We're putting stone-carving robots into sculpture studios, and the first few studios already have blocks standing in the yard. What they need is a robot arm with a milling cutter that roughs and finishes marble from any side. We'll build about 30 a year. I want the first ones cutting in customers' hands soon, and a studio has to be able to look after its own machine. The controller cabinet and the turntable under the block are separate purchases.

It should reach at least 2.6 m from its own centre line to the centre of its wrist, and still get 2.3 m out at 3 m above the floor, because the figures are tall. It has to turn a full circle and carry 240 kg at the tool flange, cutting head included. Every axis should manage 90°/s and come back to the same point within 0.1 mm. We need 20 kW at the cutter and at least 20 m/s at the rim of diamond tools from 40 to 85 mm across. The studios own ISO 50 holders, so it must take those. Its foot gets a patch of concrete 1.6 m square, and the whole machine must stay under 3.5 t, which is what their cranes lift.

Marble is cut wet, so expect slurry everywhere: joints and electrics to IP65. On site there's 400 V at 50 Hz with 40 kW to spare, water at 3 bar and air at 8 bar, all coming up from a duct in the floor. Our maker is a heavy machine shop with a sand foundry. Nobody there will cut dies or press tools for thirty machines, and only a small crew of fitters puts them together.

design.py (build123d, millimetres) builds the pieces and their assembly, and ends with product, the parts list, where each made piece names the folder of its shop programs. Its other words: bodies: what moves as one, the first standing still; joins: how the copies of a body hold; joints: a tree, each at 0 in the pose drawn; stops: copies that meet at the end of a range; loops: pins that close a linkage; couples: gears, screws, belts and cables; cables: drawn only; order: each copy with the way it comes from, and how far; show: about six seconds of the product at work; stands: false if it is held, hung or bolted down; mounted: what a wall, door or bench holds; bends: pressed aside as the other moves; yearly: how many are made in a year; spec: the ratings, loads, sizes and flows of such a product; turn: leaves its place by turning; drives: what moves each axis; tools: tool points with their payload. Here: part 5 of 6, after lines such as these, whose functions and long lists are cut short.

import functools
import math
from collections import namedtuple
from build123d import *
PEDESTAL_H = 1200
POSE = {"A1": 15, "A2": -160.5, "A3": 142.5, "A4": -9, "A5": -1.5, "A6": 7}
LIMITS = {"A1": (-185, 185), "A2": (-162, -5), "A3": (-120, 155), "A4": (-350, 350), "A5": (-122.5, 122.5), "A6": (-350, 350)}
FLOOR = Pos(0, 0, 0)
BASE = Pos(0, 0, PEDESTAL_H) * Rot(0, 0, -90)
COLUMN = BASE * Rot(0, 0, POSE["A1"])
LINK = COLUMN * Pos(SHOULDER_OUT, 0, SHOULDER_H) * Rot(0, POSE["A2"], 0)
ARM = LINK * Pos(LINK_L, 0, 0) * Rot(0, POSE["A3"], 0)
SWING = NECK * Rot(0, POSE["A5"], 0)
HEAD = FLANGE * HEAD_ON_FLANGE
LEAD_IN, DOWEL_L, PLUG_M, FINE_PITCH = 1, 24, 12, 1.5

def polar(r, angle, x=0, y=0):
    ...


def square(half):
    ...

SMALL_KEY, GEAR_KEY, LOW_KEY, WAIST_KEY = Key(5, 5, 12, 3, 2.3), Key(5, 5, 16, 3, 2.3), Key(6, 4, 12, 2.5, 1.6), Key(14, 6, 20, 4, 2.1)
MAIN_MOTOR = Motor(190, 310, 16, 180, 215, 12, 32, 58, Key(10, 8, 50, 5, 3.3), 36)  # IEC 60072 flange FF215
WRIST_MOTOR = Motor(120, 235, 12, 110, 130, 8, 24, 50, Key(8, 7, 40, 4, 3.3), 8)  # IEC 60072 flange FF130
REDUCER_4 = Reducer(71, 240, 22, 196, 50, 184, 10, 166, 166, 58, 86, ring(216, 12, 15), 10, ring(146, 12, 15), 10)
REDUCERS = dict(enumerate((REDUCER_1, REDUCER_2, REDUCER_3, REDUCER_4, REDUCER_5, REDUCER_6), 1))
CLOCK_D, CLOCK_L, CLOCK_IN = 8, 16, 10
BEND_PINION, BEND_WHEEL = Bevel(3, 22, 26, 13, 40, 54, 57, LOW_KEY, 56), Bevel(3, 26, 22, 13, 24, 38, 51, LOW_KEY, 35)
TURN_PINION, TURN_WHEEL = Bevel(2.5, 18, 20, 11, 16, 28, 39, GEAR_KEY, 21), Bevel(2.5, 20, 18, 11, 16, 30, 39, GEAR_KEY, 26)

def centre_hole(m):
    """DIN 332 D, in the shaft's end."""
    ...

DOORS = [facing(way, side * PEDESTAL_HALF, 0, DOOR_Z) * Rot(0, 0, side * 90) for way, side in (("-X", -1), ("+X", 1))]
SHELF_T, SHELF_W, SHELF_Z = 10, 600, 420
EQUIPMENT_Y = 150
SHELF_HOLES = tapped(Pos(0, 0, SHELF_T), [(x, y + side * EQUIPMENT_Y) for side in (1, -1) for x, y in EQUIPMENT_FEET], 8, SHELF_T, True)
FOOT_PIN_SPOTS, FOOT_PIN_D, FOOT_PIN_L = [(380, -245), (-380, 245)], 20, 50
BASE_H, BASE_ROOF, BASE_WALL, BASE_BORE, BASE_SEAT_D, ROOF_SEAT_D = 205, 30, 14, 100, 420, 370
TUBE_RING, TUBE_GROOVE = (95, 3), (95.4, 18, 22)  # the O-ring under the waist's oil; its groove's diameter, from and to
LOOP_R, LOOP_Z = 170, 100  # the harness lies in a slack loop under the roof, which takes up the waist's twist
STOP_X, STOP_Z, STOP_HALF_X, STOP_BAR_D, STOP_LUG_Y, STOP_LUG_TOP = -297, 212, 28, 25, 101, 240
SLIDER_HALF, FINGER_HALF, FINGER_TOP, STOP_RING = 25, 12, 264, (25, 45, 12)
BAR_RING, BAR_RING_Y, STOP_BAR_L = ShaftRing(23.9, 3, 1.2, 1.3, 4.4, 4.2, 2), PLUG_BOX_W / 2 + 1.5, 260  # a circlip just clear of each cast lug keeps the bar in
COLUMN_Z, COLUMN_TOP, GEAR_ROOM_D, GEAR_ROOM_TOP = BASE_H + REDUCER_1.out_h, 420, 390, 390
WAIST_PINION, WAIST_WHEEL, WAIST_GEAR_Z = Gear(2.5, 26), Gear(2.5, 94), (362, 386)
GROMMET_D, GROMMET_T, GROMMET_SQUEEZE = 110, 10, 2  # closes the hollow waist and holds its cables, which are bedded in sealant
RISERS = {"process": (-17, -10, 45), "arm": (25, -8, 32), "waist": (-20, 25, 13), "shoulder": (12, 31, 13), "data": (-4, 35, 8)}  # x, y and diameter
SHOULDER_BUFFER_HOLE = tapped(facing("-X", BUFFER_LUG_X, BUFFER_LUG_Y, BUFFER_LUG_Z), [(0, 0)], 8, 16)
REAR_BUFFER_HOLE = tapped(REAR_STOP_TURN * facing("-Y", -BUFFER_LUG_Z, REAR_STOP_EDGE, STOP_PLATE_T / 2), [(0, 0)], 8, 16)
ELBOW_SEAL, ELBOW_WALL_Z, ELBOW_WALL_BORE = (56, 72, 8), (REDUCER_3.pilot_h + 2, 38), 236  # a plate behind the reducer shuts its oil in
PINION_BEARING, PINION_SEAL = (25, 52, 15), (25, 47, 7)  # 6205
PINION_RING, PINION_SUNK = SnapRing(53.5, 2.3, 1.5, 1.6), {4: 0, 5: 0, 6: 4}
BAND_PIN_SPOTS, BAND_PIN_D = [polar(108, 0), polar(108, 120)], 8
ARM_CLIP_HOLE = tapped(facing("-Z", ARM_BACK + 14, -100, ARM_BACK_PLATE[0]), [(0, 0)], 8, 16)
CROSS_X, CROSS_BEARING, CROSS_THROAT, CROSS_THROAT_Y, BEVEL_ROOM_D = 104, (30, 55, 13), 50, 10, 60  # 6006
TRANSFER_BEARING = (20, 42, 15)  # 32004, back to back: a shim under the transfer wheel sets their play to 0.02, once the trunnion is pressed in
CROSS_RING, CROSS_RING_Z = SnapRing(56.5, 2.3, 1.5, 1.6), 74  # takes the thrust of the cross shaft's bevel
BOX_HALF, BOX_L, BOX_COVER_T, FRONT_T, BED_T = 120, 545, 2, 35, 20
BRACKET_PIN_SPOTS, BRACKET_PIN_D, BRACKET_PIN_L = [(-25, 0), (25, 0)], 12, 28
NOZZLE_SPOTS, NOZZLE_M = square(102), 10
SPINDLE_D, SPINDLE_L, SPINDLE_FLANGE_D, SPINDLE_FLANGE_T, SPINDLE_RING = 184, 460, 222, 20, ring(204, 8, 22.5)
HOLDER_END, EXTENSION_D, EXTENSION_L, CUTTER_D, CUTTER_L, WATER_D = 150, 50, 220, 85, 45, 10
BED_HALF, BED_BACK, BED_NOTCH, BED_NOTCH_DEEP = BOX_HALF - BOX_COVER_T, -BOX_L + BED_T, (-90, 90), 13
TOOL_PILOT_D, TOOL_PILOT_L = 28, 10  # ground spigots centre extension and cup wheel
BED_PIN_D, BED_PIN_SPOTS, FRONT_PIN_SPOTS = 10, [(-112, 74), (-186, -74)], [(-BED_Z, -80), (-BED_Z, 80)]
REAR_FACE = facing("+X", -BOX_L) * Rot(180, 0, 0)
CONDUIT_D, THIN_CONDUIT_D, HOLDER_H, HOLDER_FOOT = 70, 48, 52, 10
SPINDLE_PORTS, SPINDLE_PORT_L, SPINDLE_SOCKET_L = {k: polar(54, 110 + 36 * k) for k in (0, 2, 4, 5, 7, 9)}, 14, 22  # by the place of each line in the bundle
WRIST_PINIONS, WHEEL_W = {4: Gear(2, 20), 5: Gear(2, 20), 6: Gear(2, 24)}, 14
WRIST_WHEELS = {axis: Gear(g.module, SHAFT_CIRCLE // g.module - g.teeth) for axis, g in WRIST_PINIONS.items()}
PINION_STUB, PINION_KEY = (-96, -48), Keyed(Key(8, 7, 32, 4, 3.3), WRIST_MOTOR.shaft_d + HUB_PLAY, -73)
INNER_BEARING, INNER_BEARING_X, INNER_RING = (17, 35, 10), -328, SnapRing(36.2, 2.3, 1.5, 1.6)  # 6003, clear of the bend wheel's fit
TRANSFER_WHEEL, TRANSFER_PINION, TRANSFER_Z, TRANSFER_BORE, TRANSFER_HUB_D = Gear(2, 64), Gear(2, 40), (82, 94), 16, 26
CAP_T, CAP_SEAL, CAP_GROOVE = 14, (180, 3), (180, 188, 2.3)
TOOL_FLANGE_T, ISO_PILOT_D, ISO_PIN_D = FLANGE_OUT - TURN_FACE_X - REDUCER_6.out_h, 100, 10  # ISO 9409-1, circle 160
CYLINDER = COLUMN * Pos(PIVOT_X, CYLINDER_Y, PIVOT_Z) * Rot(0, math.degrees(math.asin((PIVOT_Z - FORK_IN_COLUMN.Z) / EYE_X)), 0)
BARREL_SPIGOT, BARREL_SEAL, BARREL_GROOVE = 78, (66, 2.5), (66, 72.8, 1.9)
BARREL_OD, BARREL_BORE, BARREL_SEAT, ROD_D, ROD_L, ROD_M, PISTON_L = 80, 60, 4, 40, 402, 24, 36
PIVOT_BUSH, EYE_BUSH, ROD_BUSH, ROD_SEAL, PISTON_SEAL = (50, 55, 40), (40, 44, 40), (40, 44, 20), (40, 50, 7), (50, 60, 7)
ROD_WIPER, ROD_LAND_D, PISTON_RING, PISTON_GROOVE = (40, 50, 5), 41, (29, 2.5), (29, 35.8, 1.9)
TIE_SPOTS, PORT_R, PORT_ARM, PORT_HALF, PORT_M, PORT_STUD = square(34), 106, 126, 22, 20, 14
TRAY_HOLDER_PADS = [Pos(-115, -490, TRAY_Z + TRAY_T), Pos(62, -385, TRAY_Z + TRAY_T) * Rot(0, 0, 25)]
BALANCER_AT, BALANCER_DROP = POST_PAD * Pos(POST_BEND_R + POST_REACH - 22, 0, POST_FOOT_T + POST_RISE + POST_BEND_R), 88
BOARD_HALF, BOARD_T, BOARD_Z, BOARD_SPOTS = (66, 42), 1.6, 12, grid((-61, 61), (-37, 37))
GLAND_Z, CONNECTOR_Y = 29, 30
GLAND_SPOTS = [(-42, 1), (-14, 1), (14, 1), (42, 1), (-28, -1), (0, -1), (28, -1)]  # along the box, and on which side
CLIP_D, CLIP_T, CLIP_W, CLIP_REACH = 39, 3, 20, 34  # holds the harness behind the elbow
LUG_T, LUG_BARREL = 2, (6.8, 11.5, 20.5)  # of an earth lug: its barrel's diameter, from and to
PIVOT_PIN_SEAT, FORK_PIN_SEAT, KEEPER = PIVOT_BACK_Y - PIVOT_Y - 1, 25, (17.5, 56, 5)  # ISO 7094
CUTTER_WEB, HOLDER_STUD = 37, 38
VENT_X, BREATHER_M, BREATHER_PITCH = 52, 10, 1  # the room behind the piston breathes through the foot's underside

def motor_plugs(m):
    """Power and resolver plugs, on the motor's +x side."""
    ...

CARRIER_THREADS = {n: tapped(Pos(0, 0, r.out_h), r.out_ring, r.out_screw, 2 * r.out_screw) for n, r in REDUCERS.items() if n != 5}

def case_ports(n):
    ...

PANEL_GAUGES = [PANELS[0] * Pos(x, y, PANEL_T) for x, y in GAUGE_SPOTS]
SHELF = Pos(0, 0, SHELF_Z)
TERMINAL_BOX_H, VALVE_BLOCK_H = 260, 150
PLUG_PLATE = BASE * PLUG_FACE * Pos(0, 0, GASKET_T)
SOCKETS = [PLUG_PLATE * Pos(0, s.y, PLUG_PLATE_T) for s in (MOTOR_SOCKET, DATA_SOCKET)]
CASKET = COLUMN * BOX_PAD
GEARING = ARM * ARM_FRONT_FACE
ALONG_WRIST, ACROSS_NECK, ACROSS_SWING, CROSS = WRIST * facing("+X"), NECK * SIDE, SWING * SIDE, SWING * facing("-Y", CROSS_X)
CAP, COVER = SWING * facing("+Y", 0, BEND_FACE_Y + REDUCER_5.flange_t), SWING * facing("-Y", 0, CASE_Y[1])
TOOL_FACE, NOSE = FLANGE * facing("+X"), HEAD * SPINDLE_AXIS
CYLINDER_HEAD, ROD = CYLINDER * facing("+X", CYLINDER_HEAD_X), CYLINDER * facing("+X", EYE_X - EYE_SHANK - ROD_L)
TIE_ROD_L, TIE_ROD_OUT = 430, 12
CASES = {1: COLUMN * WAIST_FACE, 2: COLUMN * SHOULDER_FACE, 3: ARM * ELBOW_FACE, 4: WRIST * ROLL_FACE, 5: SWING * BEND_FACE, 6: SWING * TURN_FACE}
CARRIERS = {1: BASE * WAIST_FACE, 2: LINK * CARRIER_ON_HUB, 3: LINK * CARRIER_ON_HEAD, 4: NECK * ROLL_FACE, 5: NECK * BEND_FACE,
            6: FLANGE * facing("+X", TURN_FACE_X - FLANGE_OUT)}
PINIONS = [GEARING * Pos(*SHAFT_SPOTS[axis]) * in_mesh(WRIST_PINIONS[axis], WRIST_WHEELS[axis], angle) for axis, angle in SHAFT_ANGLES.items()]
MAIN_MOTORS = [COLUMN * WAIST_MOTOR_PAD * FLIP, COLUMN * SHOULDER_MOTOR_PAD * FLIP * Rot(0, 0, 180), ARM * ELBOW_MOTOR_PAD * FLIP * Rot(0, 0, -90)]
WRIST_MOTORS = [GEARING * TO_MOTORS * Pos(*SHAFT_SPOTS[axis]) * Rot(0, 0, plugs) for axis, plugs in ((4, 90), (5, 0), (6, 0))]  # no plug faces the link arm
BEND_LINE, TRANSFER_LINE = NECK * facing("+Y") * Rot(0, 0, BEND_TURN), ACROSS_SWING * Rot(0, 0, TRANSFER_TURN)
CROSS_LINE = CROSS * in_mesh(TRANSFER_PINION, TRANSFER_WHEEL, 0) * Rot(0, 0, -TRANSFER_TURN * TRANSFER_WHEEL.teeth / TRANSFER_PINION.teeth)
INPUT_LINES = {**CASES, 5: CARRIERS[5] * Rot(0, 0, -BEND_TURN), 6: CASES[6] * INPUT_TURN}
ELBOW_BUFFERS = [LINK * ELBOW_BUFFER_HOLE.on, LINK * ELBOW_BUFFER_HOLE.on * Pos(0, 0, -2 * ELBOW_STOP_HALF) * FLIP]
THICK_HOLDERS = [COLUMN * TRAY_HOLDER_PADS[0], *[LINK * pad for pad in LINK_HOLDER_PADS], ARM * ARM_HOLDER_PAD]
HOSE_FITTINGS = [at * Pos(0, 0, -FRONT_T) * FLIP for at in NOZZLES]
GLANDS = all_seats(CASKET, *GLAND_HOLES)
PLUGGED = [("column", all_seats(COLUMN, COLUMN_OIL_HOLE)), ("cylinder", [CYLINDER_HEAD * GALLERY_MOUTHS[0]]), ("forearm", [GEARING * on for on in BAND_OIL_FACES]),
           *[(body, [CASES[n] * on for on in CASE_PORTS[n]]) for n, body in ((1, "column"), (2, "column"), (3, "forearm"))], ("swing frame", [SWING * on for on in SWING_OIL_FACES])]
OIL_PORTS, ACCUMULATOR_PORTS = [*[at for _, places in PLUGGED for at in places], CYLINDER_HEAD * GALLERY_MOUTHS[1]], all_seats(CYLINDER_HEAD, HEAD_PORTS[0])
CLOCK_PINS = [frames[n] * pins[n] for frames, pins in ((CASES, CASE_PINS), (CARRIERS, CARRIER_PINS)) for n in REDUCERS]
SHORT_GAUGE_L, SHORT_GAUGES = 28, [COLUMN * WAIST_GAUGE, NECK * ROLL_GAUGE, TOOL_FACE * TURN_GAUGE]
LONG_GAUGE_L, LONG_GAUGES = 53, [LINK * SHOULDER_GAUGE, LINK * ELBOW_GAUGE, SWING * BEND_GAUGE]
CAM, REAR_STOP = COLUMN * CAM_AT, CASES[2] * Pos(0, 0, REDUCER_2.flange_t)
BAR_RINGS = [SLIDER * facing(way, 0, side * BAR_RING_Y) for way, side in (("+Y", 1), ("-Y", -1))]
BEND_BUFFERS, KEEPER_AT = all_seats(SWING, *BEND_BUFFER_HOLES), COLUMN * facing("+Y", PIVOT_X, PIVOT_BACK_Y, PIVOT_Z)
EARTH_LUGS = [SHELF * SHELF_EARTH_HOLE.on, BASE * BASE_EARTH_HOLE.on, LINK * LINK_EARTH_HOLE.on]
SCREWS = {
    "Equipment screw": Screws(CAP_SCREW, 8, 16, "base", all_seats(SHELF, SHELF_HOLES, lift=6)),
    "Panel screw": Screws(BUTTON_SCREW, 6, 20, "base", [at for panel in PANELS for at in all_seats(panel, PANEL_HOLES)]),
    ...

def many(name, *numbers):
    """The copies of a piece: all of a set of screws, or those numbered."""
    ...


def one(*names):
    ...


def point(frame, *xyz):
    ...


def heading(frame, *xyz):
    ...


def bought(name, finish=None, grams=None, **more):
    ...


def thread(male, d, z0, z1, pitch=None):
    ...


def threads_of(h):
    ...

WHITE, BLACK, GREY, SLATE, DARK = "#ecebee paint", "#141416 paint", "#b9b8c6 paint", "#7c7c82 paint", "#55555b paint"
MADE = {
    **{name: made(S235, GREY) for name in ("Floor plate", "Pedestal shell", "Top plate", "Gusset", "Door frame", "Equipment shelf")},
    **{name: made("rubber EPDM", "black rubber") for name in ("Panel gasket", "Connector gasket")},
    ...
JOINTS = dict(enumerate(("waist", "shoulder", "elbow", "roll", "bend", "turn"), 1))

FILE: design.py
REDUCER_KG = {1: (52, 94, 4.5), 2: (26, 75, 1.5), 3: (13, 24.5, 2.4), 4: (5.5, 8.5, 2), 5: (5.5, 8.5, 0.5), 6: (4.2, 7.5, 0.3)}  # case, carrier, input
REDUCER_FINISH = {1: (BLACK, BLACK), 2: (WHITE, WHITE), 3: (WHITE, WHITE), 4: (SLATE, SLATE), 5: (WHITE, WHITE), 6: (WHITE, WHITE)}
MOTOR_PARTS = ("housing", "stator", "brake", "resolver", "rotor")
MOTORS = {"Main motor": (f"AC servo motor 7 kW at 3000 rpm, 400 V, {MAIN_MOTOR.torque} N m at standstill, up to 4500 rpm, with resolver and 24 V brake 48 N m", MAIN_MOTOR, (9800, 12800, 2600, 400, 10400)),
          "Wrist motor": (f"AC servo motor 2.8 kW at 4500 rpm, 400 V, {WRIST_MOTOR.torque} N m at standstill, up to 5400 rpm, with resolver and 24 V brake 14 N m", WRIST_MOTOR, (2700, 3800, 1000, 200, 3300))}
SPINDLE = "motor spindle 20 kW 400 V, 95 N m, 12000 rpm, ISO 50, water-cooled, with encoder, drawbar tool clamp, keyed plugs and push-in ports"
BEARINGS = {"Pinion": "BEARING 6205", "Shaft": "open ball bearing 6003 C3, 17 x 35 x 10, 6.4 kN", "Cross": "open ball bearing 6006 C3, 30 x 55 x 13, 13.8 kN",
            "Transfer": "taper roller bearing 32004, 20 x 42 x 15, 24 kN",
            "Tube": "open ball bearing 6910 C3, 50 x 72 x 12, 14.5 kN", "Neck": "open ball bearing 6010, 50 x 80 x 16, 22.9 kN", "Needle": "needle roller bearing NA 4903 C3, 17 x 30 x 13, 11.4 kN",
            "Swing": "thin section bearing 60 x 78 x 10, radial, 11.4 kN"}


def reducer_threads(n, part):
    patterns = {"case": [port[1] for port in case_ports(n)], "carrier": [CARRIER_THREADS[n]] if n in CARRIER_THREADS else []}.get(part)
    return {"threads": [t for h in patterns for t in threads_of(h)]} if patterns else {}


BOUGHT = {
    **{name: bought(f"{s.standard} M{s.m}x{s.length}") for name, s in SCREWS.items()},
    **{f"{joint.title()} reducer {part}": bought(f"cycloidal reducer {REDUCERS[n].flange_d}, {REDUCERS[n].ratio}:1, with main bearings and seals", finish, 1000 * kg, **reducer_threads(n, part))
       for n, joint in JOINTS.items() for part, kg, finish in zip(("case", "carrier", "input"), REDUCER_KG[n], (*REDUCER_FINISH[n], "steel"))},
    **{f"{motor} {part}": bought(name, finish, g, **({"threads": threads_of(centre_hole(m))} if part == "rotor" else {}))
       for motor, (name, m, grams) in MOTORS.items() for part, g, finish in zip(MOTOR_PARTS, grams, (BLACK, "copper", "steel", "copper", "steel"))},
    **{f"{place} bearing {part}": bought(name, "steel") for place, name in BEARINGS.items() for part in ("inner", "outer")},
    **{f"{axis} bevel {part}": bought(f"Zerol bevel {part}, module {b.module}, {b.teeth} teeth, case-hardened and ground, of a matched pair", "steel")
       for axis, pair in (("Bend", (BEND_PINION, BEND_WHEEL)), ("Turn", (TURN_PINION, TURN_WHEEL))) for part, b in zip(("pinion", "wheel"), pair)},
    **{f"{name} shim": bought(f"ground shim ring {b.bore} x {b.shim}, picked from 0.7 to 1.3 in steps of 0.02", "steel")
       for name, b in (("Bend pinion", BEND_PINION), ("Bend wheel", BEND_WHEEL), ("Turn pinion", TURN_PINION), ("Turn wheel", TURN_WHEEL))},
    "Transfer shim": bought(f"ground shim ring {TRANSFER_BEARING[0]} x {TRANSFER_HUB_D}, picked from 0.4 to 1.2 in steps of 0.02", "steel"),
    **{f"{name} gauge cartridge": bought(f"mastering gauge cartridge M12x1.5 x {length}, with sprung pin and cap", "stainless steel", threads=[thread(True, PLUG_M, 5, length, FINE_PITCH)])
       for name, length in (("Short", SHORT_GAUGE_L), ("Long", LONG_GAUGE_L))},
    "Spindle housing": bought(SPINDLE, BLACK, 38000), "Spindle stator": bought(SPINDLE, "copper", 17000), "Spindle rotor": bought(SPINDLE, "blackened steel", 24000),
    "Tool holder": bought("ISO 50 tool holder with pull stud, M24 nose with 28 spigot, through coolant", "blackened steel", 4000, threads=[thread(True, ROD_M, HOLDER_END + TOOL_PILOT_L, HOLDER_END + HOLDER_STUD)]),
    "Cup wheel": bought("sintered diamond cup wheel 85 x 45, M24 with 28 centring bore", "#cdb9b4 paint", 1400, material="steel", threads=[thread(False, ROD_M, TOOL_PILOT_L + 1, CUTTER_WEB)]),
    "Water nozzle": bought("swivel coolant nozzle M10", "#d9741e plastic", 10, material="acetal (POM)", threads=[thread(True, NOZZLE_M, 0, -10)]),
    "Hose fitting": bought("push-in fitting M10 for 10 mm hose", "brass", 15, threads=[thread(True, NOZZLE_M, 0, -9)]),
    "Conduit socket": bought("flanged conduit connector 70", "black plastic", 220, material="PA6"),
    "Conduit holder": bought("conduit holder 70 with jaws", "black plastic", 260, material="PA6"),
    "Thin conduit holder": bought("conduit holder 48 with jaws", "black plastic", 190, material="PA6"),
    "Hose balancer": bought("hose balancer 4 to 6 kg with tube clamp", "#3a3a42 plastic", 1400),
    "Terminal box": bought("terminal box 400 V 63 A, IP 66, with spindle and sensor terminals and side glands", "light grey paint", 9000),
    "Valve block": bought("valve block 24 V for water and air, with filter and flow switches", "aluminium", 12000),
    "Panel gauge": bought("panel pressure gauge 63, 0 to 10 bar, with clamp", "stainless steel", 160),
    "Motor socket": bought("heavy-duty connector 24B, keyed, six modules: 9 poles 40 A and 12 poles 16 A at 690 V, 12 poles 10 A", "grey plastic", 450),
    "Data socket": bought("heavy-duty connector 10B, 17 poles 24 V, keyed", "grey plastic", 300),
    "Gland": bought("GLAND M12"), "Foot washer": bought("ISO7089 M24"), "Tie rod": bought(f"ROD M10x{TIE_ROD_L}", material="steel, class 10.9"), "Tie rod nut": bought("ISO4032 M10", material="steel, class 10"),
    "Foot dowel": bought(f"ISO2338 {FOOT_PIN_D}x{FOOT_PIN_L}"), "Wrist dowel": bought(f"ISO2338 {BAND_PIN_D}x{DOWEL_L}"),
    "Flange dowel": bought(f"ISO2338 {ISO_PIN_D}x{DOWEL_L}"), "Bracket dowel": bought(f"hardened dowel pin {BRACKET_PIN_D} x {BRACKET_PIN_L} to ISO 8734", "steel"),
    "Reducer dowel": bought(f"ISO2338 {CLOCK_D}x{CLOCK_L}"), "Bed dowel": bought(f"ISO2338 {BED_PIN_D}x{DOWEL_L}"), "Saddle nut": bought("ISO4032 M10"),
    "Diamond pin": bought(f"hardened and ground diamond pin {FOOT_PIN_D} x {FOOT_PIN_L}, shank p6, head g6", "steel"),
    "Stop bar": bought(f"hardened and ground stainless shaft {STOP_BAR_D} x {STOP_BAR_L}, with a circlip groove at each end", "stainless steel"),
    "Bar circlip": bought(f"shaft circlip DIN 471 {STOP_BAR_D} x {BAR_RING.thick}, groove {BAR_RING.groove} x {BAR_RING.slot}", "blackened steel", material="spring steel", flexible=True),
    "Pivot washer": bought("large washer {} x {} x {} to ISO 7094".format(*KEEPER), "zinc steel"),
    **{f"{name} key": bought("round-ended key {} x {} x {} to DIN 6885".format(*key), "steel") for name, key in (("Pinion", PINION_KEY.key), ("Small", SMALL_KEY), ("Gear", GEAR_KEY), ("Low", LOW_KEY), ("Waist", WAIST_KEY))},
    **{f"{name} circlip": bought(f"bore circlip without lugs SB {b[1]} x {s.thick}, groove {s.groove} x {s.slot}", "blackened steel", material="spring steel", flexible=True)
       for name, b, s in (("Tube", INNER_BEARING, INNER_RING), ("Cross", CROSS_BEARING, CROSS_RING), ("Pinion", PINION_BEARING, PINION_RING))},
    "Earth lug": bought("bare ring terminal 10 mm2, M6", "tin", 3.6, material="copper, tinned"),
    "Harness clip": bought("rubber-lined P-clip 39 x 20 to DIN 3016, for M8", "zinc steel", 40),
    "Breather": bought("sintered bronze breather M10x1", "bronze", 8, threads=[thread(True, BREATHER_M, 0, -8, BREATHER_PITCH)]),
    "Plug seal": bought("bonded seal M12, 12.7 x 18 x 1.5, nitrile, 400 bar", "zinc steel"), "Accumulator seal": bought("bonded seal M20, 20.7 x 28 x 1.5, nitrile, 400 bar", "zinc steel"),
    "Oil plug": bought("screw plug DIN908 M12x1.5, steel, hexagon socket 6", "blackened steel", threads=[thread(True, PLUG_M, 0, -12, FINE_PITCH)]),
    "Oil gauge": bought("pressure gauge 40, 0 to 400 bar, M12x1.5", "stainless steel", 110, threads=[thread(True, PLUG_M, 0, -12, FINE_PITCH)]),
    "Accumulator": bought("diaphragm accumulator 0.75 l, 350 bar, M20x1.5", BLACK, 3600, threads=[thread(True, PORT_M, 0, -PORT_STUD, FINE_PITCH)]),
    "Shoulder buffer": bought("rubber buffer 40 x 25, M8 stud", "black rubber", 60, material="rubber", threads=[thread(True, 8, 0, -13)]),
    **{f"{name} buffer": bought("rubber buffer 30 x 20, M8 stud", "black rubber", 35, material="rubber", threads=[thread(True, 8, 0, -13)]) for name in ("Elbow", "Rear")},
    "Bend buffer": bought("polyurethane stop pad 25 x 5, M8 stud", "black rubber", 12, material="rubber", threads=[thread(True, 8, 0, -13)]),
    "Waist buffer": bought("polyurethane buffer ring {} x {} x {}".format(*STOP_RING), "black rubber", 16, material="rubber"),
    "Elbow seal": bought("rotary shaft seal {} x {} x {}, type A, fkm".format(*ELBOW_SEAL), "black rubber", material="rubber FKM"),
    "Tube seal": bought("rotary shaft seal 100 x 120 x 12, type A, fkm", "black rubber", material="rubber FKM"),
    "Pinion seal": bought("rotary shaft seal 25 x 47 x 7, type A, nbr", "black rubber", material="rubber NBR"),
    "Swing seal": bought("slim rotary lip seal 60 x 72 x 4, fkm", "black rubber", material="rubber FKM"),
    "Rod wiper": bought("metal-cased rod wiper 40 x 50 x 5, nbr", "black rubber", material="rubber NBR"),
    **{name: bought("ORING {}x{}".format(*size)) for name, size in (("Cap seal", CAP_SEAL), ("Barrel seal", BARREL_SEAL), ("Piston face seal", PISTON_RING), ("Tube foot seal", TUBE_RING))},
    "Rod seal": bought("hydraulic rod seal 40 x 50 x 7, polyurethane u-cup, 400 bar", "blue plastic", material="TPU"),
    "Piston seal": bought("hydraulic piston seal 50 x 60 x 7, polyurethane u-cup, 400 bar", "blue plastic", material="TPU"),
    **{name: bought("wrapped composite bush {} x {} x {}".format(*size), "bronze") for name, size in (("Pivot bush", PIVOT_BUSH), ("Eye bush", EYE_BUSH), ("Rod bush", ROD_BUSH))},
}


def motor(name, k, parts=MOTOR_PARTS):
    return [f"{name} {part}-{k}" for part in parts]


def reducer(joint):
    return one(*[f"{joint} reducer {part}" for part in ("case", "carrier", "input")])


def bearing(place, k):
    return [f"{place} bearing {part}-{k}" for part in ("inner", "outer")]


FIXED = MOTOR_PARTS[:-1]
WRIST_DRIVES = {1: "Roll", 2: "Bend", 3: "Turn"}
BODIES = {
    "base": one("Floor plate"),
    "column": [*one("Column", "Waist reducer case", "Shoulder reducer case", "Tube seal", "Waist grommet", "Converter box", "Converter board", "Converter gasket", "Converter lid", "Cable tray",
                    "Thin conduit holder", "Conduit holder", "Pivot pin", "Pivot washer", "Stop cam", "Rear stop", "Rear buffer", "Short gauge cartridge"),
               *many("Gland", *range(1, len(GLANDS) + 1)), *motor("Main motor", 1, FIXED), *motor("Main motor", 2, FIXED)],
    "stop slider": one("Stop slider"),
    "waist input": one("Waist reducer input", "Centre gear", "Waist key"),
    "waist rotor": one("Main motor rotor", "Waist pinion", "Pinion end plate"),
    "link arm": [*one("Link arm", "Shoulder reducer carrier", "Elbow reducer carrier", "Shoulder lid", "Elbow lid", "Shoulder buffer", "Fork pin"), *many("Elbow buffer", 1, 2),
                 *many("Conduit holder", 2, 3), *many("Long gauge cartridge", 1, 2), "Earth lug-3"],
    "shoulder rotor": ["Main motor rotor-2", "Shoulder reducer input-1"],
    "cylinder": [*one("Cylinder foot", "Cylinder barrel", "Cylinder head", "Barrel seal", "Rod seal", "Rod bush", "Rod wiper", "Oil gauge", "Breather"), f"Plug seal-{len(OIL_PORTS)}",
                 *many("Pivot bush", 1, 2), *many("Accumulator", 1, 2), *many("Accumulator seal", 1, 2), *many("Tie rod", 1, 2, 3, 4), *many("Tie rod nut", 1, 2, 3, 4)],
    "rod": one("Piston rod", "Piston", "Piston seal", "Piston face seal", "Rod eye", "Eye bush"),
    "forearm": [*one("Forearm", "Elbow reducer case", "Post foot", "Balancer post", "Hose balancer", "Harness clip", "Wrist housing", "Roll reducer case", "Seal plate", "Elbow seal"), "Conduit holder-4",
                *many("Wrist dowel", 1, 2), *motor("Main motor", 3, FIXED), *[c for k in WRIST_DRIVES for c in motor("Wrist motor", k, FIXED)],
                *many("Pinion bearing outer", *range(1, 7)), *many("Pinion seal", *WRIST_DRIVES), "Pinion circlip-1"],
    "elbow rotor": ["Main motor rotor-3", "Elbow reducer input-1"],
    **{f"{name.lower()} rotor": [f"Wrist motor rotor-{k}", f"Drive shaft-{k}", f"Pinion key-{k}", f"{name} pinion-1", *many("Shaft hub", 2 * k - 1, 2 * k), *many("Pinion bearing inner", 2 * k - 1, 2 * k)]
       for k, name in WRIST_DRIVES.items()},
    "roll input": [*one("Roll reducer input", "Roll wheel", "Tube bearing outer"), "Low key-3"],
    "bend tube": [*one("Bend tube", "Bend wheel", "Bend bevel pinion", "Tube bearing inner", "Neck bearing inner", "Shaft bearing outer", "Needle bearing outer", "Bend pinion shim", "Tube circlip"), *many("Low key", 1, 2)],
    "turn shaft": [*one("Turn shaft", "Turn wheel", "Turn bevel pinion", "Shaft bearing inner", "Needle bearing inner", "Turn pinion shim"), *many("Gear key", 1, 2)],
    "wrist neck": [*one("Wrist neck", "Roll reducer carrier", "Bend reducer carrier", "Trunnion", "Swing bearing inner", "Neck bearing outer", "Bearing spacer"), *many("Transfer bearing outer", 1, 2),
                   "Short gauge cartridge-2"],
    "bend input": [*one("Bend reducer input", "Bend bevel wheel", "Bend wheel shim"), "Low key-4"],
    "swing frame": [*one("Swing frame", "Gear cover", "Bend reducer case", "Reducer cap", "Cap seal", "Turn reducer case", "Swing bearing outer", "Swing seal", "Cross circlip"), *many("Cross bearing outer", 1, 2),
                    *many("Bend buffer", 1, 2), "Long gauge cartridge-3"],
    "transfer shaft": [*one("Transfer shaft", "Transfer wheel", "Transfer shim", "Turn bevel wheel", "Turn wheel shim", "Small key"), "Gear key-3", *many("Transfer bearing inner", 1, 2)],
    "cross shaft": [*one("Cross shaft", "Transfer pinion"), "Turn bevel pinion-2", "Turn pinion shim-2", "Small key-2", "Gear key-4", *many("Cross bearing inner", 1, 2)],
    "turn input": ["Turn reducer input-1", "Turn bevel wheel-2", "Turn wheel shim-2", "Gear key-5"],
    "head": [*one("Tool flange", "Turn reducer carrier", "Flange dowel", "Adapter disc", "Spindle bracket", "Spindle bed", "Front plate", "Spindle saddle", "Rear plate", "Spindle hood", "Hood side",
                  "Conduit socket", "Spindle housing", "Spindle stator", "Clamp plate", "Saddle nut"), "Short gauge cartridge-3", *many("Bracket dowel", 1, 2),
             *[c for name in ("Bed dowel", "Water nozzle", "Hose fitting") for c in many(name, 1, 2, 3, 4)]],
    "tool": one("Spindle rotor", "Tool holder", "Tool extension", "Cup wheel"),
}
for name, s in SCREWS.items():
    BODIES[s.body] += many(name)
for k, body in enumerate([body for body, places in PLUGGED for _ in places], 1):
    BODIES[body] += [f"Oil plug-{k}", f"Plug seal-{k}"]
CLOCKED = one("Column", "Column", "Forearm", "Wrist housing", "Swing frame", "Swing frame", "Base", "Link arm", "Link arm", "Wrist neck", "Wrist neck", "Tool flange")  # what each dowel is pressed into
for k, link in enumerate(CLOCKED, 1):
    BODIES[next((body for body in BODIES if link in BODIES[body]), "base")].append(f"Reducer dowel-{k}")


def joined(how, piece, *others):
    return [[other, piece, how] for other in others]


JOINS = [
    *joined("weld", "Floor plate-1", *many("Pedestal shell", 1, 2), *many("Gusset", *range(1, 9))),  # the pedestal's seams are MAG welds
    *[j for k in (1, 2) for j in joined("weld", f"Pedestal shell-{k}", "Top plate-1", "Equipment shelf-1", *many("Door frame", 1, 2), *many("Gusset", *range(9 - 4 * k, 13 - 4 * k)))],
    *joined("weld", "Pedestal shell-1", "Pedestal shell-2"), *joined("weld", "Top plate-1", "Drip collar-1"), *joined("weld", "Post foot-1", "Balancer post-1"), *joined("weld", "Spindle hood-1", "Hood side-1"),
    *joined("clamp", "Gauge panel-1", *many("Panel gauge", 1, 2, 3, 4)), *joined("clamp", "Balancer post-1", "Hose balancer-1"),  # by their own clamps, whose screws aren't drawn
    *joined("clamp", "Spindle rotor-1", "Tool holder-1"),  # the spindle's sprung drawbar pulls the holder's stud, and two keys drive it
    *joined("clamp", "Spindle saddle-1", "Spindle housing-1"),
    *joined("press", "Top plate-1", "Foot dowel-1", "Diamond pin-1"), *joined("press", "Column-1", "Tube seal-1", "Waist grommet-1"),
    *joined("press", "Base-1", "Stop bar-1"), *joined("press", "Stop bar-1", *many("Waist buffer", 1, 2)), *[[f"Reducer dowel-{k}", link, "press"] for k, link in enumerate(CLOCKED, 1)],
    *joined("press", "Waist reducer input-1", "Centre gear-1", "Waist key-1"),
    *joined("press", "Cylinder foot-1", *many("Pivot bush", 1, 2)), *joined("press", "Cylinder head-1", "Rod bush-1", "Rod seal-1", "Rod wiper-1"), *joined("press", "Rod eye-1", "Eye bush-1"),
    *joined("snap", "Piston-1", "Piston seal-1"), *joined("snap", "Stop bar-1", *many("Bar circlip", 1, 2)), *joined("snap", "Forearm-1", "Pinion circlip-1"),
    *joined("press", "Seal plate-1", "Elbow seal-1"), *joined("press", "Forearm-1", "Seal plate-1", *many("Wrist dowel", 1, 2), *many("Pinion seal", *WRIST_DRIVES), *many("Pinion bearing outer", *range(1, 7))),
    *[j for k, name in WRIST_DRIVES.items() for j in joined("press", f"{name} pinion-1", f"Shaft hub-{2 * k}", f"Pinion key-{k}", *many("Pinion bearing inner", 2 * k - 1, 2 * k))],
    *[j for k in WRIST_DRIVES for j in joined("weld", f"Drive shaft-{k}", *many("Shaft hub", 2 * k - 1, 2 * k))],  # TIG, between centres; then balanced
    *joined("press", "Roll reducer input-1", "Roll wheel-1", "Tube bearing outer-1", "Low key-3"), *joined("snap", "Bend tube-1", "Tube circlip-1"), *joined("snap", "Swing frame-1", "Cross circlip-1"),
    *[j for body in ("bend tube", "turn shaft", "bend input", "transfer shaft", "cross shaft", "turn input") for j in joined("press", *[c for c in BODIES[body] if "shim" not in c and "circlip" not in c])],
    *joined("press", "Wrist neck-1", "Trunnion-1", "Neck bearing outer-1"), *joined("press", "Trunnion-1", "Swing bearing inner-1", *many("Transfer bearing outer", 1, 2)),
    *joined("press", "Swing frame-1", "Swing bearing outer-1", "Swing seal-1", *many("Cross bearing outer", 1, 2)),
    *joined("press", "Tool flange-1", "Flange dowel-1"), *joined("press", "Adapter disc-1", *many("Bracket dowel", 1, 2)),
    *joined("press", "Spindle bracket-1", *many("Bed dowel", 1, 2)), *joined("press", "Spindle bed-1", *many("Bed dowel", 3, 4)),
]
X, Y, Z = (1, 0, 0), (0, 1, 0), (0, 0, 1)


def hinge(name, on, moves, frame, axis, number=None):
    turn = {"range": [limit - POSE[f"A{number}"] for limit in LIMITS[f"A{number}"]]} if number else {}
    return {"name": name, "type": "hinge", "on": on, "moves": moves, "at": point(frame, 0, 0, 0), "axis": heading(frame, *axis), **turn}


def gear_shaft(name, on, frame, axis=Z):
    return hinge(name, on, name, frame, axis)


def geared(follows, drive, ratio, *between, unit=False):
    return {"follows": follows, "drive": drive, "ratio": ratio, "between": list(between), **({"unit": True} if unit else {})}


def drive(n, peak, speed, *stages, **more):
    """Rated: the motor's torque through these stages, at 97% each, and through the reducer, at 85%. The peak is what the drive is limited to."""
    name, k = ("Main motor", n) if n < 4 else ("Wrist motor", n - 3)
    rated = MOTORS[name][1].torque * math.prod(0.97 * abs(ratio) for ratio in stages) * 0.85 * REDUCERS[n].ratio
    return {"joint": JOINTS[n], "by": motor(name, k, ("stator", "rotor")), "rated": round(rated, -1), "peak": peak, "speed": speed, "brake": True, **more}


# ---------------------------------------------------------------- order of assembly
def put(names, frame=FLOOR, *moves, **more):
    """moves: from its place outward, in that frame."""
    path = [[round(v, 3) for v in (frame * Pos(*move)).position - frame.position] for move in moves]
    return {"put": one(names) if isinstance(names, str) and names[0] != "@" else [names] if isinstance(names, str) else names, **({"path": path} if path else {}), **more}


def up(travel):
    return (0, 0, travel)


def fasten(name, *numbers, clear=10):
    """One step for each way from which these screws go in."""
    s, ways = SCREWS[name], {}
    for k in numbers or range(1, len(s.places) + 1):
        ways.setdefault(tuple(round(v, 3) + 0 for v in heading(s.places[k - 1], *Z)), []).append(k)
    return [put(many(name, *ks), s.places[ks[0] - 1], up(s.length + clear)) for ks in ways.values()]


def group(name, *steps):
    return {"group": name, "steps": list(steps)}


def plug(*numbers, name=None):
    return [put([copy], OIL_PORTS[k - 1], up(30)) for k in numbers for copy in (f"Plug seal-{k}", name or f"Oil plug-{k}")]


def screwed_in(name, places, *numbers, travel=20):
    return [put(many(name, k), places[k - 1], up(travel)) for k in numbers]


def dowels(*numbers):
    return screwed_in("Reducer dowel", CLOCK_PINS, *numbers, travel=12)


def key_in(copy, frame):
    return put([copy], frame, (20, 0, 0))


def pinion_group(k, name):
    at = PINIONS[k - 1]
    return [group(f"{name} drive shaft", put([f"Drive shaft-{k}"]), put([f"Shaft hub-{2 * k - 1}"], at, up(-20)), put([f"Shaft hub-{2 * k}"], at, up(20))),
            group(f"{name} shaft line", put(f"{name} pinion"), put(bearing("Pinion", 2 * k - 1), at, up(-110)), put(bearing("Pinion", 2 * k), at, up(-100)),
                  put([f"Pinion seal-{k}"], at, up(-80)), key_in(f"Pinion key-{k}", at), put(f"@{name} drive shaft", at, up(-60))),
            put(f"@{name} shaft line", at, up(1200))]


# Cables and hoses are drawn in and plugged before the lid, plate, hood or panel over them goes on, which these steps leave out
ORDER = [
    put("Floor plate"), put("Pedestal shell", FLOOR, up(50)), put("Equipment shelf", FLOOR, (0, 1200, 0)), put("Top plate", FLOOR, up(60)), put(["Pedestal shell-2"], FLOOR, (0, 700, 0)),
    put("Drip collar", FLOOR, up(60)),
    put(many("Gusset", *range(1, 9)), FLOOR, up(1250)), *[put([f"Door frame-{k}"], door, up(200)) for k, door in enumerate(DOORS, 1)],
    put("Terminal box", FLOOR, up(5), (0, -EQUIPMENT_Y / 2, 0), (900, 0, 0)), put("Valve block", FLOOR, up(5), (0, EQUIPMENT_Y / 2, 0), (900, 0, 0)),
    *[put(many("Equipment screw", k, k + 2), FLOOR, up(300), (0, -SHELF_HOLES.spots[k - 1][1], 0), (900, 0, 0)) for k in (1, 2, 5, 6)],
    *[put(name, FLOOR, up(30), (0, -EQUIPMENT_Y / 2, 0), (-600, 0, 0)) for name in ("Earth lug", "Earth screw")],
    *[put([f"Panel gasket-{k}"], door, up(200)) for k, door in enumerate(DOORS, 1)], put(one("Foot dowel", "Diamond pin"), FLOOR, up(40)),

    group("waist gear", put(reducer("Waist")), key_in("Waist key-1", INPUT_LINES[1]), put("Centre gear", FLOOR, up(40)), *plug(5)),
    group("base", put("Base"), *dowels(7), put(many("Waist buffer", 1, 2), FLOOR, up(60)), put("Stop slider", FLOOR, up(60)), put("Stop bar", BASE, (0, STOP_BAR_L + 10, 0)),
          *[put([f"Bar circlip-{k}"], at, up(20)) for k, at in enumerate(BAR_RINGS, 1)]),
    group("tube", put("Cable tube"), put("Tube foot seal", FLOOR, up(240))),
    group("foot", put("Column"), *dowels(1, 2), put("Tube seal", FLOOR, up(-80)), put("@waist gear", FLOOR, up(-80)), *fasten("Waist case screw"), put("Stop cam", FLOOR, up(-80)), *fasten("Cam screw"),
          *screwed_in("Short gauge cartridge", SHORT_GAUGES, 1, travel=30), put("@base", FLOOR, up(-80)), *fasten("Waist carrier screw"),
          put("@tube", FLOOR, up(-450)), *fasten("Tube screw"), put(["Earth lug-2"], FLOOR, up(-200)), *fasten("Earth screw", 2), *plug(1), put("Waist grommet", FLOOR, up(30)),
          put("Connector gasket", PLUG_PLATE, up(40)), put("Connector plate", PLUG_PLATE, up(40)), *fasten("Connector plate screw"), put(one("Motor socket", "Data socket"), PLUG_PLATE, up(60)), *fasten("Socket screw")),
    put("@foot", FLOOR, up(60)),
    *[put(many(name, k, k + 4), BASE, up(90), (300 * x, 300 * y, 0)) for name in ("Foot washer", "Foot bolt") for k, (x, y) in enumerate(square(1), 1)],

    group("converter", put("Converter box"), put("Converter board", CASKET, up(50)), *fasten("Board screw", clear=30), put(many("Gland", 1, 2, 3, 4), GLANDS[0], up(20)),
          put(many("Gland", 5, 6, 7), GLANDS[4], up(20)), put("Converter gasket", CASKET, up(20)), put("Converter lid", CASKET, up(20)), *fasten("Box lid screw")),
    put("@converter", CASKET, up(300)), *fasten("Box screw"),
    group("waist motor", put(motor("Main motor", 1)), put("Waist pinion", FLOOR, up(-60)), put("Pinion end plate", FLOOR, up(-20)), *fasten("Pinion screw")),
    put("@waist motor", FLOOR, up(520)), *fasten("Waist motor screw"),
    put(reducer("Shoulder"), CASES[2], up(250)), *fasten("Shoulder case screw"), *plug(6, 7),
    group("rear stop", put("Rear stop"), put("Rear buffer", REAR_STOP * REAR_BUFFER_HOLE.on, up(20))), put("@rear stop", CASES[2], up(3), (0, 80, 0)), *fasten("Rear stop screw"),
    group("tray", put("Cable tray"), put(one("Conduit holder", "Thin conduit holder"), FLOOR, up(20)), *fasten("Tray holder screw")), put("@tray", COLUMN, up(40)), *fasten("Tray screw"),
    put(motor("Main motor", 2), MAIN_MOTORS[1], up(-200)), *fasten("Shoulder motor screw"),
    group("link", put("Link arm"), put("Shoulder buffer", LINK * SHOULDER_BUFFER_HOLE.on, up(20)), *[put([f"Elbow buffer-{k}"], at, up(20)) for k, at in enumerate(ELBOW_BUFFERS, 1)],
          put(["Earth lug-3"], EARTH_LUGS[2], up(20)), *fasten("Link earth screw"), *dowels(8, 9), *screwed_in("Long gauge cartridge", LONG_GAUGES, 1, 2, travel=60)),
    put("@link", CASES[2], up(300)), *fasten("Shoulder carrier screw"),

    group("arm", put("Forearm"), *dowels(3), put("Seal plate", CASES[3], up(60)), put("Elbow seal", CASES[3], up(50)), put(reducer("Elbow"), CASES[3], up(300)), *fasten("Elbow case screw"), *plug(8, 9),
          put(motor("Main motor", 3), MAIN_MOTORS[2], up(-100)), *fasten("Elbow motor screw"),
          *[step for k, name in WRIST_DRIVES.items() for step in pinion_group(k, name)], put("Pinion circlip", GEARING, up(40)),
          *[put(motor("Wrist motor", k), GEARING, up(-70)) for k in WRIST_DRIVES], *fasten("Wrist motor screw"),
          put(many("Wrist dowel", 1, 2), GEARING, up(30)), put("Wrist housing", GEARING, up(80)), *dowels(4), *plug(3, 4), put("Harness clip", ARM, up(-20)), *fasten("Clip screw")),
    put("@arm", CASES[3], up(-300)), *fasten("Elbow carrier screw"), put("Shoulder lid", LINK, (0, -2, 0), (-400, 0, 0)), put("Elbow lid", LINK, (0, -200, 0)), *fasten("Lid screw"),

    group("wrist shafts", put("Bend tube"), put("Turn shaft", ALONG_WRIST, up(-400)), put(bearing("Shaft", 1), ALONG_WRIST, up(-60)), put("Tube circlip", ALONG_WRIST, up(-60)),
          put(bearing("Needle", 1), ALONG_WRIST, up(40)), put(bearing("Neck", 1), ALONG_WRIST, up(70)), put("Bend pinion shim", ALONG_WRIST, up(50)), put("Turn pinion shim", ALONG_WRIST, up(30)),
          *[key_in(copy, ALONG_WRIST) for copy in ("Low key-2", "Gear key-2")], put("Bend bevel pinion", ALONG_WRIST, up(50)), put("Turn bevel pinion", ALONG_WRIST, up(30)),
          put(["Gear key-1"], ALONG_WRIST, (4, 0, 0), up(-30))),
    group("roll gear", put(reducer("Roll")), key_in("Low key-3", INPUT_LINES[4]), put("Roll wheel", ALONG_WRIST, up(-30))),
    group("transfer shaft and bearing", put("Transfer shaft"), put(bearing("Transfer", 2), ACROSS_NECK, up(40))),
    group("transfer line", put("Trunnion"), put(bearing("Swing", 1), ACROSS_NECK, up(-50)), put("@transfer shaft and bearing", ACROSS_NECK, up(100)),
          put(bearing("Transfer", 1), ACROSS_NECK, up(-50)), put("Turn wheel shim", ACROSS_NECK, up(-30)), key_in("Gear key-3", TRANSFER_LINE),
          put("Turn bevel wheel", ACROSS_NECK, up(-40))),
    group("cross line", put("Cross shaft"), put(bearing("Cross", 1), CROSS, up(-40)), put(bearing("Cross", 2), CROSS, up(40)), put(["Turn pinion shim-2"], CROSS, up(-30)),
          *[key_in(copy, CROSS_LINE) for copy in ("Gear key-4", "Small key-2")], put(["Turn bevel pinion-2"], CROSS, up(-30))),
    group("bend gear", put(reducer("Bend")), put("Bend wheel shim", CASES[5], up(40)), key_in("Low key-4", INPUT_LINES[5]), put("Bend bevel wheel", CASES[5], up(40))),
    group("turn gear", put(reducer("Turn")), put(["Turn wheel shim-2"], CASES[6], up(-40)), key_in("Gear key-5", INPUT_LINES[6]), put(["Turn bevel wheel-2"], CASES[6], up(-40))),
    group("wrist", put("Wrist neck"), *dowels(10, 11), put("@wrist shafts", ALONG_WRIST, up(-260)), put("Bearing spacer", ALONG_WRIST, up(-300)), put("@roll gear", ALONG_WRIST, up(-160)),
          *[put(many("Neck screw", k), CARRIERS[4], up(45), (2 * x, 2 * y, 0)) for k, (x, y) in enumerate(REDUCER_4.out_ring, 1)], put(bearing("Tube", 1), ALONG_WRIST, up(-90)),
          key_in("Low key-1", ALONG_WRIST), put("Bend wheel", ALONG_WRIST, up(-50)), put("Turn wheel", ALONG_WRIST, up(-50)), *screwed_in("Short gauge cartridge", SHORT_GAUGES, 2, travel=30)),
    group("swing", put("Swing frame"), *dowels(5, 6), *screwed_in("Bend buffer", BEND_BUFFERS, 1, 2), *plug(10, 11)),
    put("@wrist", GEARING, up(100)), *fasten("Roll case screw", clear=260), put("@swing", SWING, (300, 0, 0)), put("Swing seal", ACROSS_NECK, up(50)), put("@transfer line", ACROSS_NECK, up(110)),
    put("Transfer shim", ACROSS_NECK, up(30)), put("Small key", TRANSFER_LINE, (4, 0, 0), up(30)),

    put("@cross line", CROSS, up(110)), put("Cross circlip", CROSS, up(40)), put("Transfer wheel", ACROSS_NECK, up(40)), put("Transfer pinion", CROSS, up(40)), put("Gear cover", COVER, up(30)), *fasten("Gear cover screw"),
    *screwed_in("Long gauge cartridge", LONG_GAUGES, 3, travel=60),
    put("@bend gear", CAP, up(130)), *fasten("Bend carrier screw", clear=30), put("Cap seal", CAP, up(20)), put("Reducer cap", CAP, up(30)), *fasten("Bend case screw"),
    group("flange", put("Tool flange"), *dowels(12), put("Flange dowel", TOOL_FACE, up(30)), *screwed_in("Short gauge cartridge", SHORT_GAUGES, 3, travel=30)),
    put("@turn gear", CASES[6], up(100)), *fasten("Turn case screw"), put("@flange", TOOL_FACE, up(30)), *fasten("Flange screw"),

    group("piston and rod", put("Piston rod"), put("Piston face seal", ROD, up(-45)), put("Piston", ROD, up(-45)), put("Piston seal", ROD, up(-30))),
    group("counterbalance", put("Cylinder head"), put("Rod bush", CYLINDER_HEAD, up(-70)), put("Rod seal", CYLINDER_HEAD, up(-50)), put("Barrel seal", CYLINDER_HEAD, up(-20)),
          put("Rod wiper", CYLINDER_HEAD, up(20)), put("@piston and rod", ROD, up(-450)),
          put("Cylinder barrel", ROD, up(-350)), put("Cylinder foot", ROD, up(-30)), put(["Pivot bush-1"], CYLINDER, (0, 50, 0)), put(["Pivot bush-2"], CYLINDER, (0, -50, 0)),
          put(many("Tie rod", 1, 2, 3, 4), ROD, up(TIE_ROD_L + 10)), put(many("Tie rod nut", 1, 2, 3, 4), ROD, up(30)), *[put(many(name, 1, 2), ROD, up(-30)) for name in ("Accumulator seal", "Accumulator")],
          *plug(2), *plug(len(OIL_PORTS), name="Oil gauge-1"), put("Breather", CYLINDER, up(-20)), put("Rod eye", ROD, up(45)), put("Eye bush", CYLINDER, (0, -60, 0))),
    put("@counterbalance", CYLINDER, (-200, 0, 0), (0, -30, 0), (-300, 0, 0), (0, -400, 0)), put(one("Pivot pin", "Fork pin"), CYLINDER, (0, -260, 0)),
    put("Pivot washer", KEEPER_AT, up(20)), *fasten("Pivot screw"), *fasten("Fork screw", clear=70),

    put("Adapter disc", TOOL_FACE, up(40)), *fasten("Adapter screw"), put(many("Bracket dowel", 1, 2), TOOL_FACE, up(30)), put("Spindle bracket", TOOL_FACE, up(40)),
    put("Clamp plate", TOOL_FACE, up(300)), *fasten("Bracket screw"), put(many("Bed dowel", 1, 2), HEAD, up(30)),
    group("spindle frame", put("Spindle bed"), put(many("Bed dowel", 3, 4), NOSE, up(30)), put("Front plate", NOSE, up(30)), *fasten("Front plate screw"),
          put(many("Hose fitting", 1, 2, 3, 4), NOSE, up(-20)), put("Rear plate", NOSE, up(-30)), *fasten("Rear plate screw")),
    put("@spindle frame", HEAD, up(100)), *fasten("Bed screw"), put("Spindle saddle", HEAD, up(260)), put(one("Spindle housing", "Spindle stator", "Spindle rotor"), NOSE, up(520)), *fasten("Spindle screw"),
    *fasten("Saddle bolt"), put("Saddle nut", HEAD, (0, -30, 0)), *fasten("Saddle screw"),  # the saddle finds its place on the spindle before it is screwed down
    group("hood", put("Spindle hood"), put("Hood side", HEAD, up(-20))), put("@hood", HEAD, up(260)), *fasten("Hood screw"), put("Conduit socket", NOSE, up(-30)), *fasten("Conduit socket screw"), put(many("Water nozzle", 1, 2, 3, 4), NOSE, up(30)),
    put("Tool holder", NOSE, up(160)), put("Tool extension", NOSE, up(50)), put("Cup wheel", NOSE, up(50)),

    put(many("Conduit holder", 2, 3), LINK, (0, -60, 0)), *fasten("Link holder screw"),
    group("post", put("Post foot"), put("Balancer post", ARM, up(20)), put("Hose balancer", ARM, (60, 0, 0))), put("@post", ARM, up(60)), put(["Conduit holder-4"], ARM, up(60)), *fasten("Forearm pad screw"),
    group("gauges", put("Gauge panel"), put(many("Panel gauge", 1, 2, 3, 4), DOORS[0], up(200))), put("@gauges", DOORS[0], up(200)), put("Service panel", DOORS[1], up(200)), *fasten("Panel screw"),
]

# ---------------------------------------------------------------- cables
def route(body, frame, *stations):
    """Each station: a point and the heading there, in that frame."""
    return [[body, point(frame, *s[:3]), heading(frame, *s[3:])] for s in stations]


def through(body, frame, half=18):
    return route(body, frame, (-half, 0, HOLDER_H, *X), (half, 0, HOLDER_H, *X))


def leaving(body, at, *lengths):
    return route(body, at, *[(0, 0, z, 0, 0, 1) for z in lengths])


def entering(body, at, *lengths):
    return route(body, at, *[(0, 0, z, 0, 0, -1) for z in lengths])


def strand(way, r, angle):
    """One cable of a bundle, beside the bundle's middle."""
    stations, side = [], Vector(1, 2, 3)
    for body, at, ahead in way:
        ahead = Vector(ahead)
        side = (side - ahead * side.dot(ahead)).normalized()
        u, v = polar(r, angle)
        stations.append([body, point(Pos(Vector(at) + side * u + ahead.cross(side) * v), 0, 0, 0), list(ahead)])
    return stations


def cable(d, *ways, finish="black rubber"):
    return {"d": d, "finish": finish, "through": [station for way in ways for station in way]}


def riser(name):
    """Up through the hollow waist and its grommet."""
    x, y, _ = RISERS[name]
    return [*route("base", COLUMN, (x, y, BASE_H - BASE_ROOF - 12, *Z)), *route("column", COLUMN, (x, y, COLUMN_TOP - GROMMET_T / 2, *Z))]


def from_socket(socket, across, beside=0):
    return route("base", SOCKETS[socket], (across, beside, -22, 0, 0, -1), (across, beside, -150, 0, 0, -1))


def to_waist(k, *socket):
    """From a socket round the slack loop in the base, as the k-th of its eight cables."""
    return [*from_socket(*socket), *strand(WAIST_LOOP, 17, 45 * k)]


def to_lug(body, k):
    d, _, end = LUG_BARREL
    return route(body, EARTH_LUGS[k], (end + 20, 0, d / 2 + 4, -1, 0, -0.3), (end - 2, 0, d / 2, -1, 0, 0))


def from_board(k):
    """From a connector of the converter board out through its gland."""
    x, side = GLAND_SPOTS[k]
    return [*route("column", CASKET, (x, side * CONNECTOR_Y, BOARD_Z + BOARD_T + 7, 0, side, 1)), *leaving("column", GLANDS[k], -10, 24)]


WAIST_LOOP = route("base", BASE, *[(*polar(LOOP_R, angle), LOOP_Z, *polar(1, angle + 90), 0) for angle in (220, 290, 0, 70)], (-55, 130, LOOP_Z, 0.1, -1, 0))
THICK_WAY = [*through("column", THICK_HOLDERS[0]), *route("column", COLUMN, (235, -536, 557, 1, -0.05, 0.4)), *route("link arm", COLUMN, (345, -502, 690, -0.25, 0.3, 1)),
             *through("link arm", THICK_HOLDERS[1]), *route("link arm", LINK, (650, -468, 0, *X)), *through("link arm", THICK_HOLDERS[2]),
             *route("forearm", ARM, (10, -366, 0, -0.6, 0.25, 0.8), (-14, -255, 186, 0.1, 1, 0.45), (28, -130, 200, 0.5, 1, -0.15)), *through("forearm", THICK_HOLDERS[3]),
             *route("forearm", ARM, (190, 120, 180, 0.2, 1, -0.1), (150, 415, 205, 0, 1, 0.6), (255, 530, 365, 1, -0.1, 0.9), (505, 250, 365, 0.3, -1, -0.7)),  # the wrist's slack loop
             *route("forearm", ARM, (635, 95, 250, 1, -0.6, -0.2), (915, 30, 415, 0.5, 0, 1)), *route("head", ARM, (1230, -5, 640, 1, 0.1, -0.2)), *entering("head", HEAD * REAR_FACE, 250, 45, 2)]
THIN_WAY = [*through("column", COLUMN * TRAY_HOLDER_PADS[1]), *route("column", COLUMN, (235, -356, 512, 1, 0.05, 0.4)), *route("link arm", COLUMN, (342, -312, 630, 0, 0.5, 1)),
            *route("link arm", LINK, (110, -274, -6, 1, 0.1, -0.1), (260, -272, -9, *X))]
LINK_HARNESS = [*route("column", COLUMN, (43, -78, 474, 0, -1, 0), (45, -138, 470, 0, -1, 0), (84, -240, 490, 0, -1, 0.1), (12, -328, 500, -1, -0.7, 0), (-58, -385, 490, 0, -1, -0.1), (-5, -422, 482, 1, 0.2, 0)), *THIN_WAY,
                *route("link arm", LINK, (800, -300, -20, *X), (990, -290, 112, 0.45, 0, 1))]
ELBOW_LOOP = [*route("link arm", LINK, (1020, -255, 260, 0, 0.35, 1), (1030, -195, 420, 0.3, 0.25, 1)), *route("forearm", LINK, (1150, -175, 530, *X), (1280, -200, 410, 0.25, -0.1, -1)),
              *route("forearm", ARM * ARM_CLIP_HOLE.on, *[(-CLIP_REACH, y, CLIP_D / 2 + CLIP_T, 0, -1, 0) for y in (CLIP_W, -CLIP_W)])]  # slack for the elbow's whole range
ARM_HARNESS = LINK_HARNESS + ELBOW_LOOP
PROCESS_LINES = [*route("base", FLOOR, (0, 0, PEDESTAL_H - 160, *Z)), *riser("process"), *route("column", COLUMN, (0, -78, 476, 0, -1, 0), (2, -138, 468, 0.1, -1, -0.1), (42, -235, 462, 0, -1, 0), (-4, -314, 458, -1, -0.6, 0),
                 (-200, -372, 466, -1, -0.4, 0), (-262, -440, 478, 0, -1, 0.1), (-200, -490, 482, *X)), *THICK_WAY, *entering("head", HEAD * REAR_FACE, -BED_T - 4)]
MOTOR_PLUGS = [[at * plug for plug in motor_plugs(m)] for m, places in ((MAIN_MOTOR, MAIN_MOTORS), (WRIST_MOTOR, WRIST_MOTORS)) for at in places]
# the last stretch to the motors of axes 1 to 6
MOTOR_WAYS = [route("column", COLUMN, (-190, 10, 720, -1, 0.7, 0), (-280, 250, 690, 0, 1, -0.4)), route("column", COLUMN, (60, 110, 745, 0.5, 1, 0)),
              route("forearm", ARM, (-130, 200, -225, 0.7, 1, 0)), route("forearm", ARM, (-255, 120, -190, -0.5, 1, 0.5), (-345, 180, -40, -0.2, 0, 1)),
              route("forearm", ARM, (-280, 35, -255, -1, 0.7, -0.1)), route("forearm", ARM, (-255, -25, -255, -1, 0, -0.8), (-325, -50, -275, -1, -0.5, 0.5))]


def to_motor(axis, plug):
    """plug 0 takes power and brake, plug 1 the resolver."""
    return [*strand(MOTOR_WAYS[axis - 1], 7, 180 * plug), *entering("column" if axis < 3 else "forearm", MOTOR_PLUGS[axis - 1][plug], 30, 0)]


def process_line(d, source, x, r, angle, *end, finish="black rubber"):
    """A cable leaves the terminal box by its side, with a drip loop; a hose leaves the top of the valve block."""
    side = route("base", SHELF, (-118, EQUIPMENT_Y - x, 190, -1, 0, 0), (-190, EQUIPMENT_Y - x, 176, -1, 0, 0), (-262, EQUIPMENT_Y - x, 250, *Z))
    start = side if source > 0 else route("base", SHELF, (x, -EQUIPMENT_Y, SHELF_T + VALVE_BLOCK_H, *Z))
    return cable(d, start, strand(PROCESS_LINES, r, angle), *end, finish=finish)


def feed(d, source, y, finish="black rubber"):
    """From the duct in the floor, round the shelf, into the side of the terminal box or the valve block."""
    y += source * EQUIPMENT_Y
    return cable(d, route("base", FLOOR, (150, y / 2, 0, *Z), (SHELF_W / 2 + 90, y, SHELF_Z - 40, *Z)), route("base", SHELF, (118, y, 100, -1, 0, 0)), finish=finish)


def to_spindle(x, y):
    return route("head", NOSE, (x, y, -SPINDLE_L - 2, *Z))


def bundle_end(k):
    """The lines round the spindle's cable fan out to the spindle's back and to the nozzles."""
    nozzles = (3, 1, 6, 8)
    return to_nozzle(nozzles.index(k)) if k in nozzles else to_spindle(*SPINDLE_PORTS[k])


def to_nozzle(k):
    x, y = NOZZLE_SPOTS[k]
    return [*route("head", NOSE, (0.7 * x, 0.75 * y, -SPINDLE_L - 30, x / 100, y / 100, 0.7), *[(min(x, 90), y, z, *Z) for z in (20 - SPINDLE_L, BED_NOTCH[0] - 2)]), *entering("head", HOSE_FITTINGS[k], 22)]


# Electrics. The servo drives, the spindle inverter and the safety board stand in the controller's cabinet, on 400 V 50 Hz, behind a 63 A breaker, a type B residual-current device and
# a fuse for each rail; its stop circuit removes their torque and drops the brakes.
#   600 V pulsed, 25 A steady and 54 A peak each: drives 1 to 3 -> motor socket -> cables of 13 (4 mm2) -> main motors, 1.45 N m/A and 394 V of back-EMF at 4,500 rpm
#   600 V pulsed, 6.4 A steady and 18 A peak each: drives 4 to 6 -> motor socket -> cables of 11 (2.5 mm2) -> wrist motors, 1.25 N m/A; no motor gives its full torque at its top speed
#   24 V, 1.2 A each: brake outputs -> a pair in each motor cable -> the six brakes
#   24 V, 0.4 A: data socket -> data cable, with RS-485 -> converter board J7; the board feeds and reads resolvers 1 to 6 on J1 to J6 by cables of 7
#   400 V, 48 A: spindle inverter -> cable of 24 in the floor -> terminal box -> cable of 20 -> spindle; 24 V, 0.5 A: terminal box -> cable of 8 -> its encoder, thermistor and clamp sensors
#   24 V, 2 A: terminal box -> valve block, which feeds hoses of 10 for tool water, coolant flow and return, purge air, tool release and the four nozzles, and of 6 for the gauges
#   earth: a core in each motor and spindle cable for column, forearm and head; wires of 10 mm2 to lugs of their own, on bare metal, for pedestal, base and link arm
EARTH = "#9fb62c plastic"
CABLES = [
    cable(CONDUIT_D, THICK_WAY), cable(THIN_CONDUIT_D, THIN_WAY),
    cable(13, to_waist(1, 0, 45), riser("waist"), route("column", COLUMN, (-30, -10, 600, -0.2, 0, 1)), to_motor(1, 0)),
    cable(13, to_waist(2, 0, 27), riser("shoulder"), route("column", COLUMN, (30, 5, 620, *Z)), to_motor(2, 0)),
    *[cable(d, to_waist(axis, 0, 63 - 18 * axis), strand([*riser("arm"), *ARM_HARNESS], r, 90 * axis), to_motor(axis, 0)) for axis, d, r in ((3, 13, 9.5), (4, 11, 8.5), (5, 11, 8.5), (6, 11, 8.5))],
    cable(7, from_board(4), to_motor(1, 1)), cable(7, from_board(6), route("column", COLUMN, (-110, -35, 750, 1, 0.1, 0.1)), to_motor(2, 1)),
    *[cable(7, from_board(axis - 3), strand([*route("column", COLUMN, (-150, -40, 460, *X), (-20, -30, 482, 1, -0.1, 0)), *ARM_HARNESS], 15.5, 90 * axis + 45), to_motor(axis, 1)) for axis in (3, 4, 5, 6)],
    cable(7, to_waist(0, 1, 0), riser("data"), route("column", COLUMN, (-50, -30, 620, -0.4, -0.1, 1), (-200, -42, 735, -1, 0, 0)), entering("column", GLANDS[5], 24, -10),
          route("column", CASKET, (0, -CONNECTOR_Y, BOARD_Z + BOARD_T + 7, 0, 1, -1))),
    cable(8, route("base", SHELF, (80, EQUIPMENT_Y - 95, 110, 0, -1, 0), (80, 95 - EQUIPMENT_Y, 110, 0, -1, 0))),
    feed(24, 1, 0), feed(10, 1, 50), *[feed(16, -1, y, "blue plastic") for y in (-66, -22, 22, 66)],
    process_line(20, 1, 0, 0, 0, to_spindle(0, 0), finish="orange rubber"), process_line(8, 1, 60, 17, 0, bundle_end(0)),
    *[process_line(10, -1, 22 * k - 110, 17, 36 * k, bundle_end(k), finish="blue plastic") for k in range(1, 10)],
    *[cable(6, route("base", SHELF, (-118, y - EQUIPMENT_Y, 140, -1, 0, 0)), entering("base", at, -90, -48), finish="blue plastic") for y, at in zip((-66, -22, 22, 66), PANEL_GAUGES)],
    cable(6, route("base", SHELF, (-118, EQUIPMENT_Y, 40, -1, 0, 0)), to_lug("base", 0), finish=EARTH),
    cable(6, from_socket(0, 36, 10), to_lug("base", 1), finish=EARTH),
    cable(6, to_waist(7, 0, -18, 10), riser("arm"), LINK_HARNESS, route("link arm", LINK, (1012, -240, 175, 0, 1, 0.1), (1035, -192, 130, 0.2, 0, -1)), to_lug("link arm", 2), finish=EARTH),
    cable(3, route("forearm", ARM * BALANCER_AT, (48, 0, -BALANCER_DROP - 48, 1, 0.8, 0.2), (165, 100, -100, 1, 0.9, 0.3)), finish="steel"),
]

WAIST_SPUR, TRANSFER, BEND_BEVEL, TURN_BEVEL = [-driven.teeth / driver.teeth for driver, driven in (
    (WAIST_PINION, WAIST_WHEEL), (TRANSFER_WHEEL, TRANSFER_PINION), (BEND_PINION, BEND_WHEEL), (TURN_PINION, TURN_WHEEL))]
SPUR = {axis: -WRIST_WHEELS[axis].teeth / g.teeth for axis, g in WRIST_PINIONS.items()}
product = {
    "name": "Marble sculpting robot arm",
    "yearly": 30,
    "pieces": {**{name: {"folder": name.lower().replace(" ", "_"), **piece} for name, piece in MADE.items()}, **BOUGHT},
    "bodies": BODIES,
    "joins": JOINS,
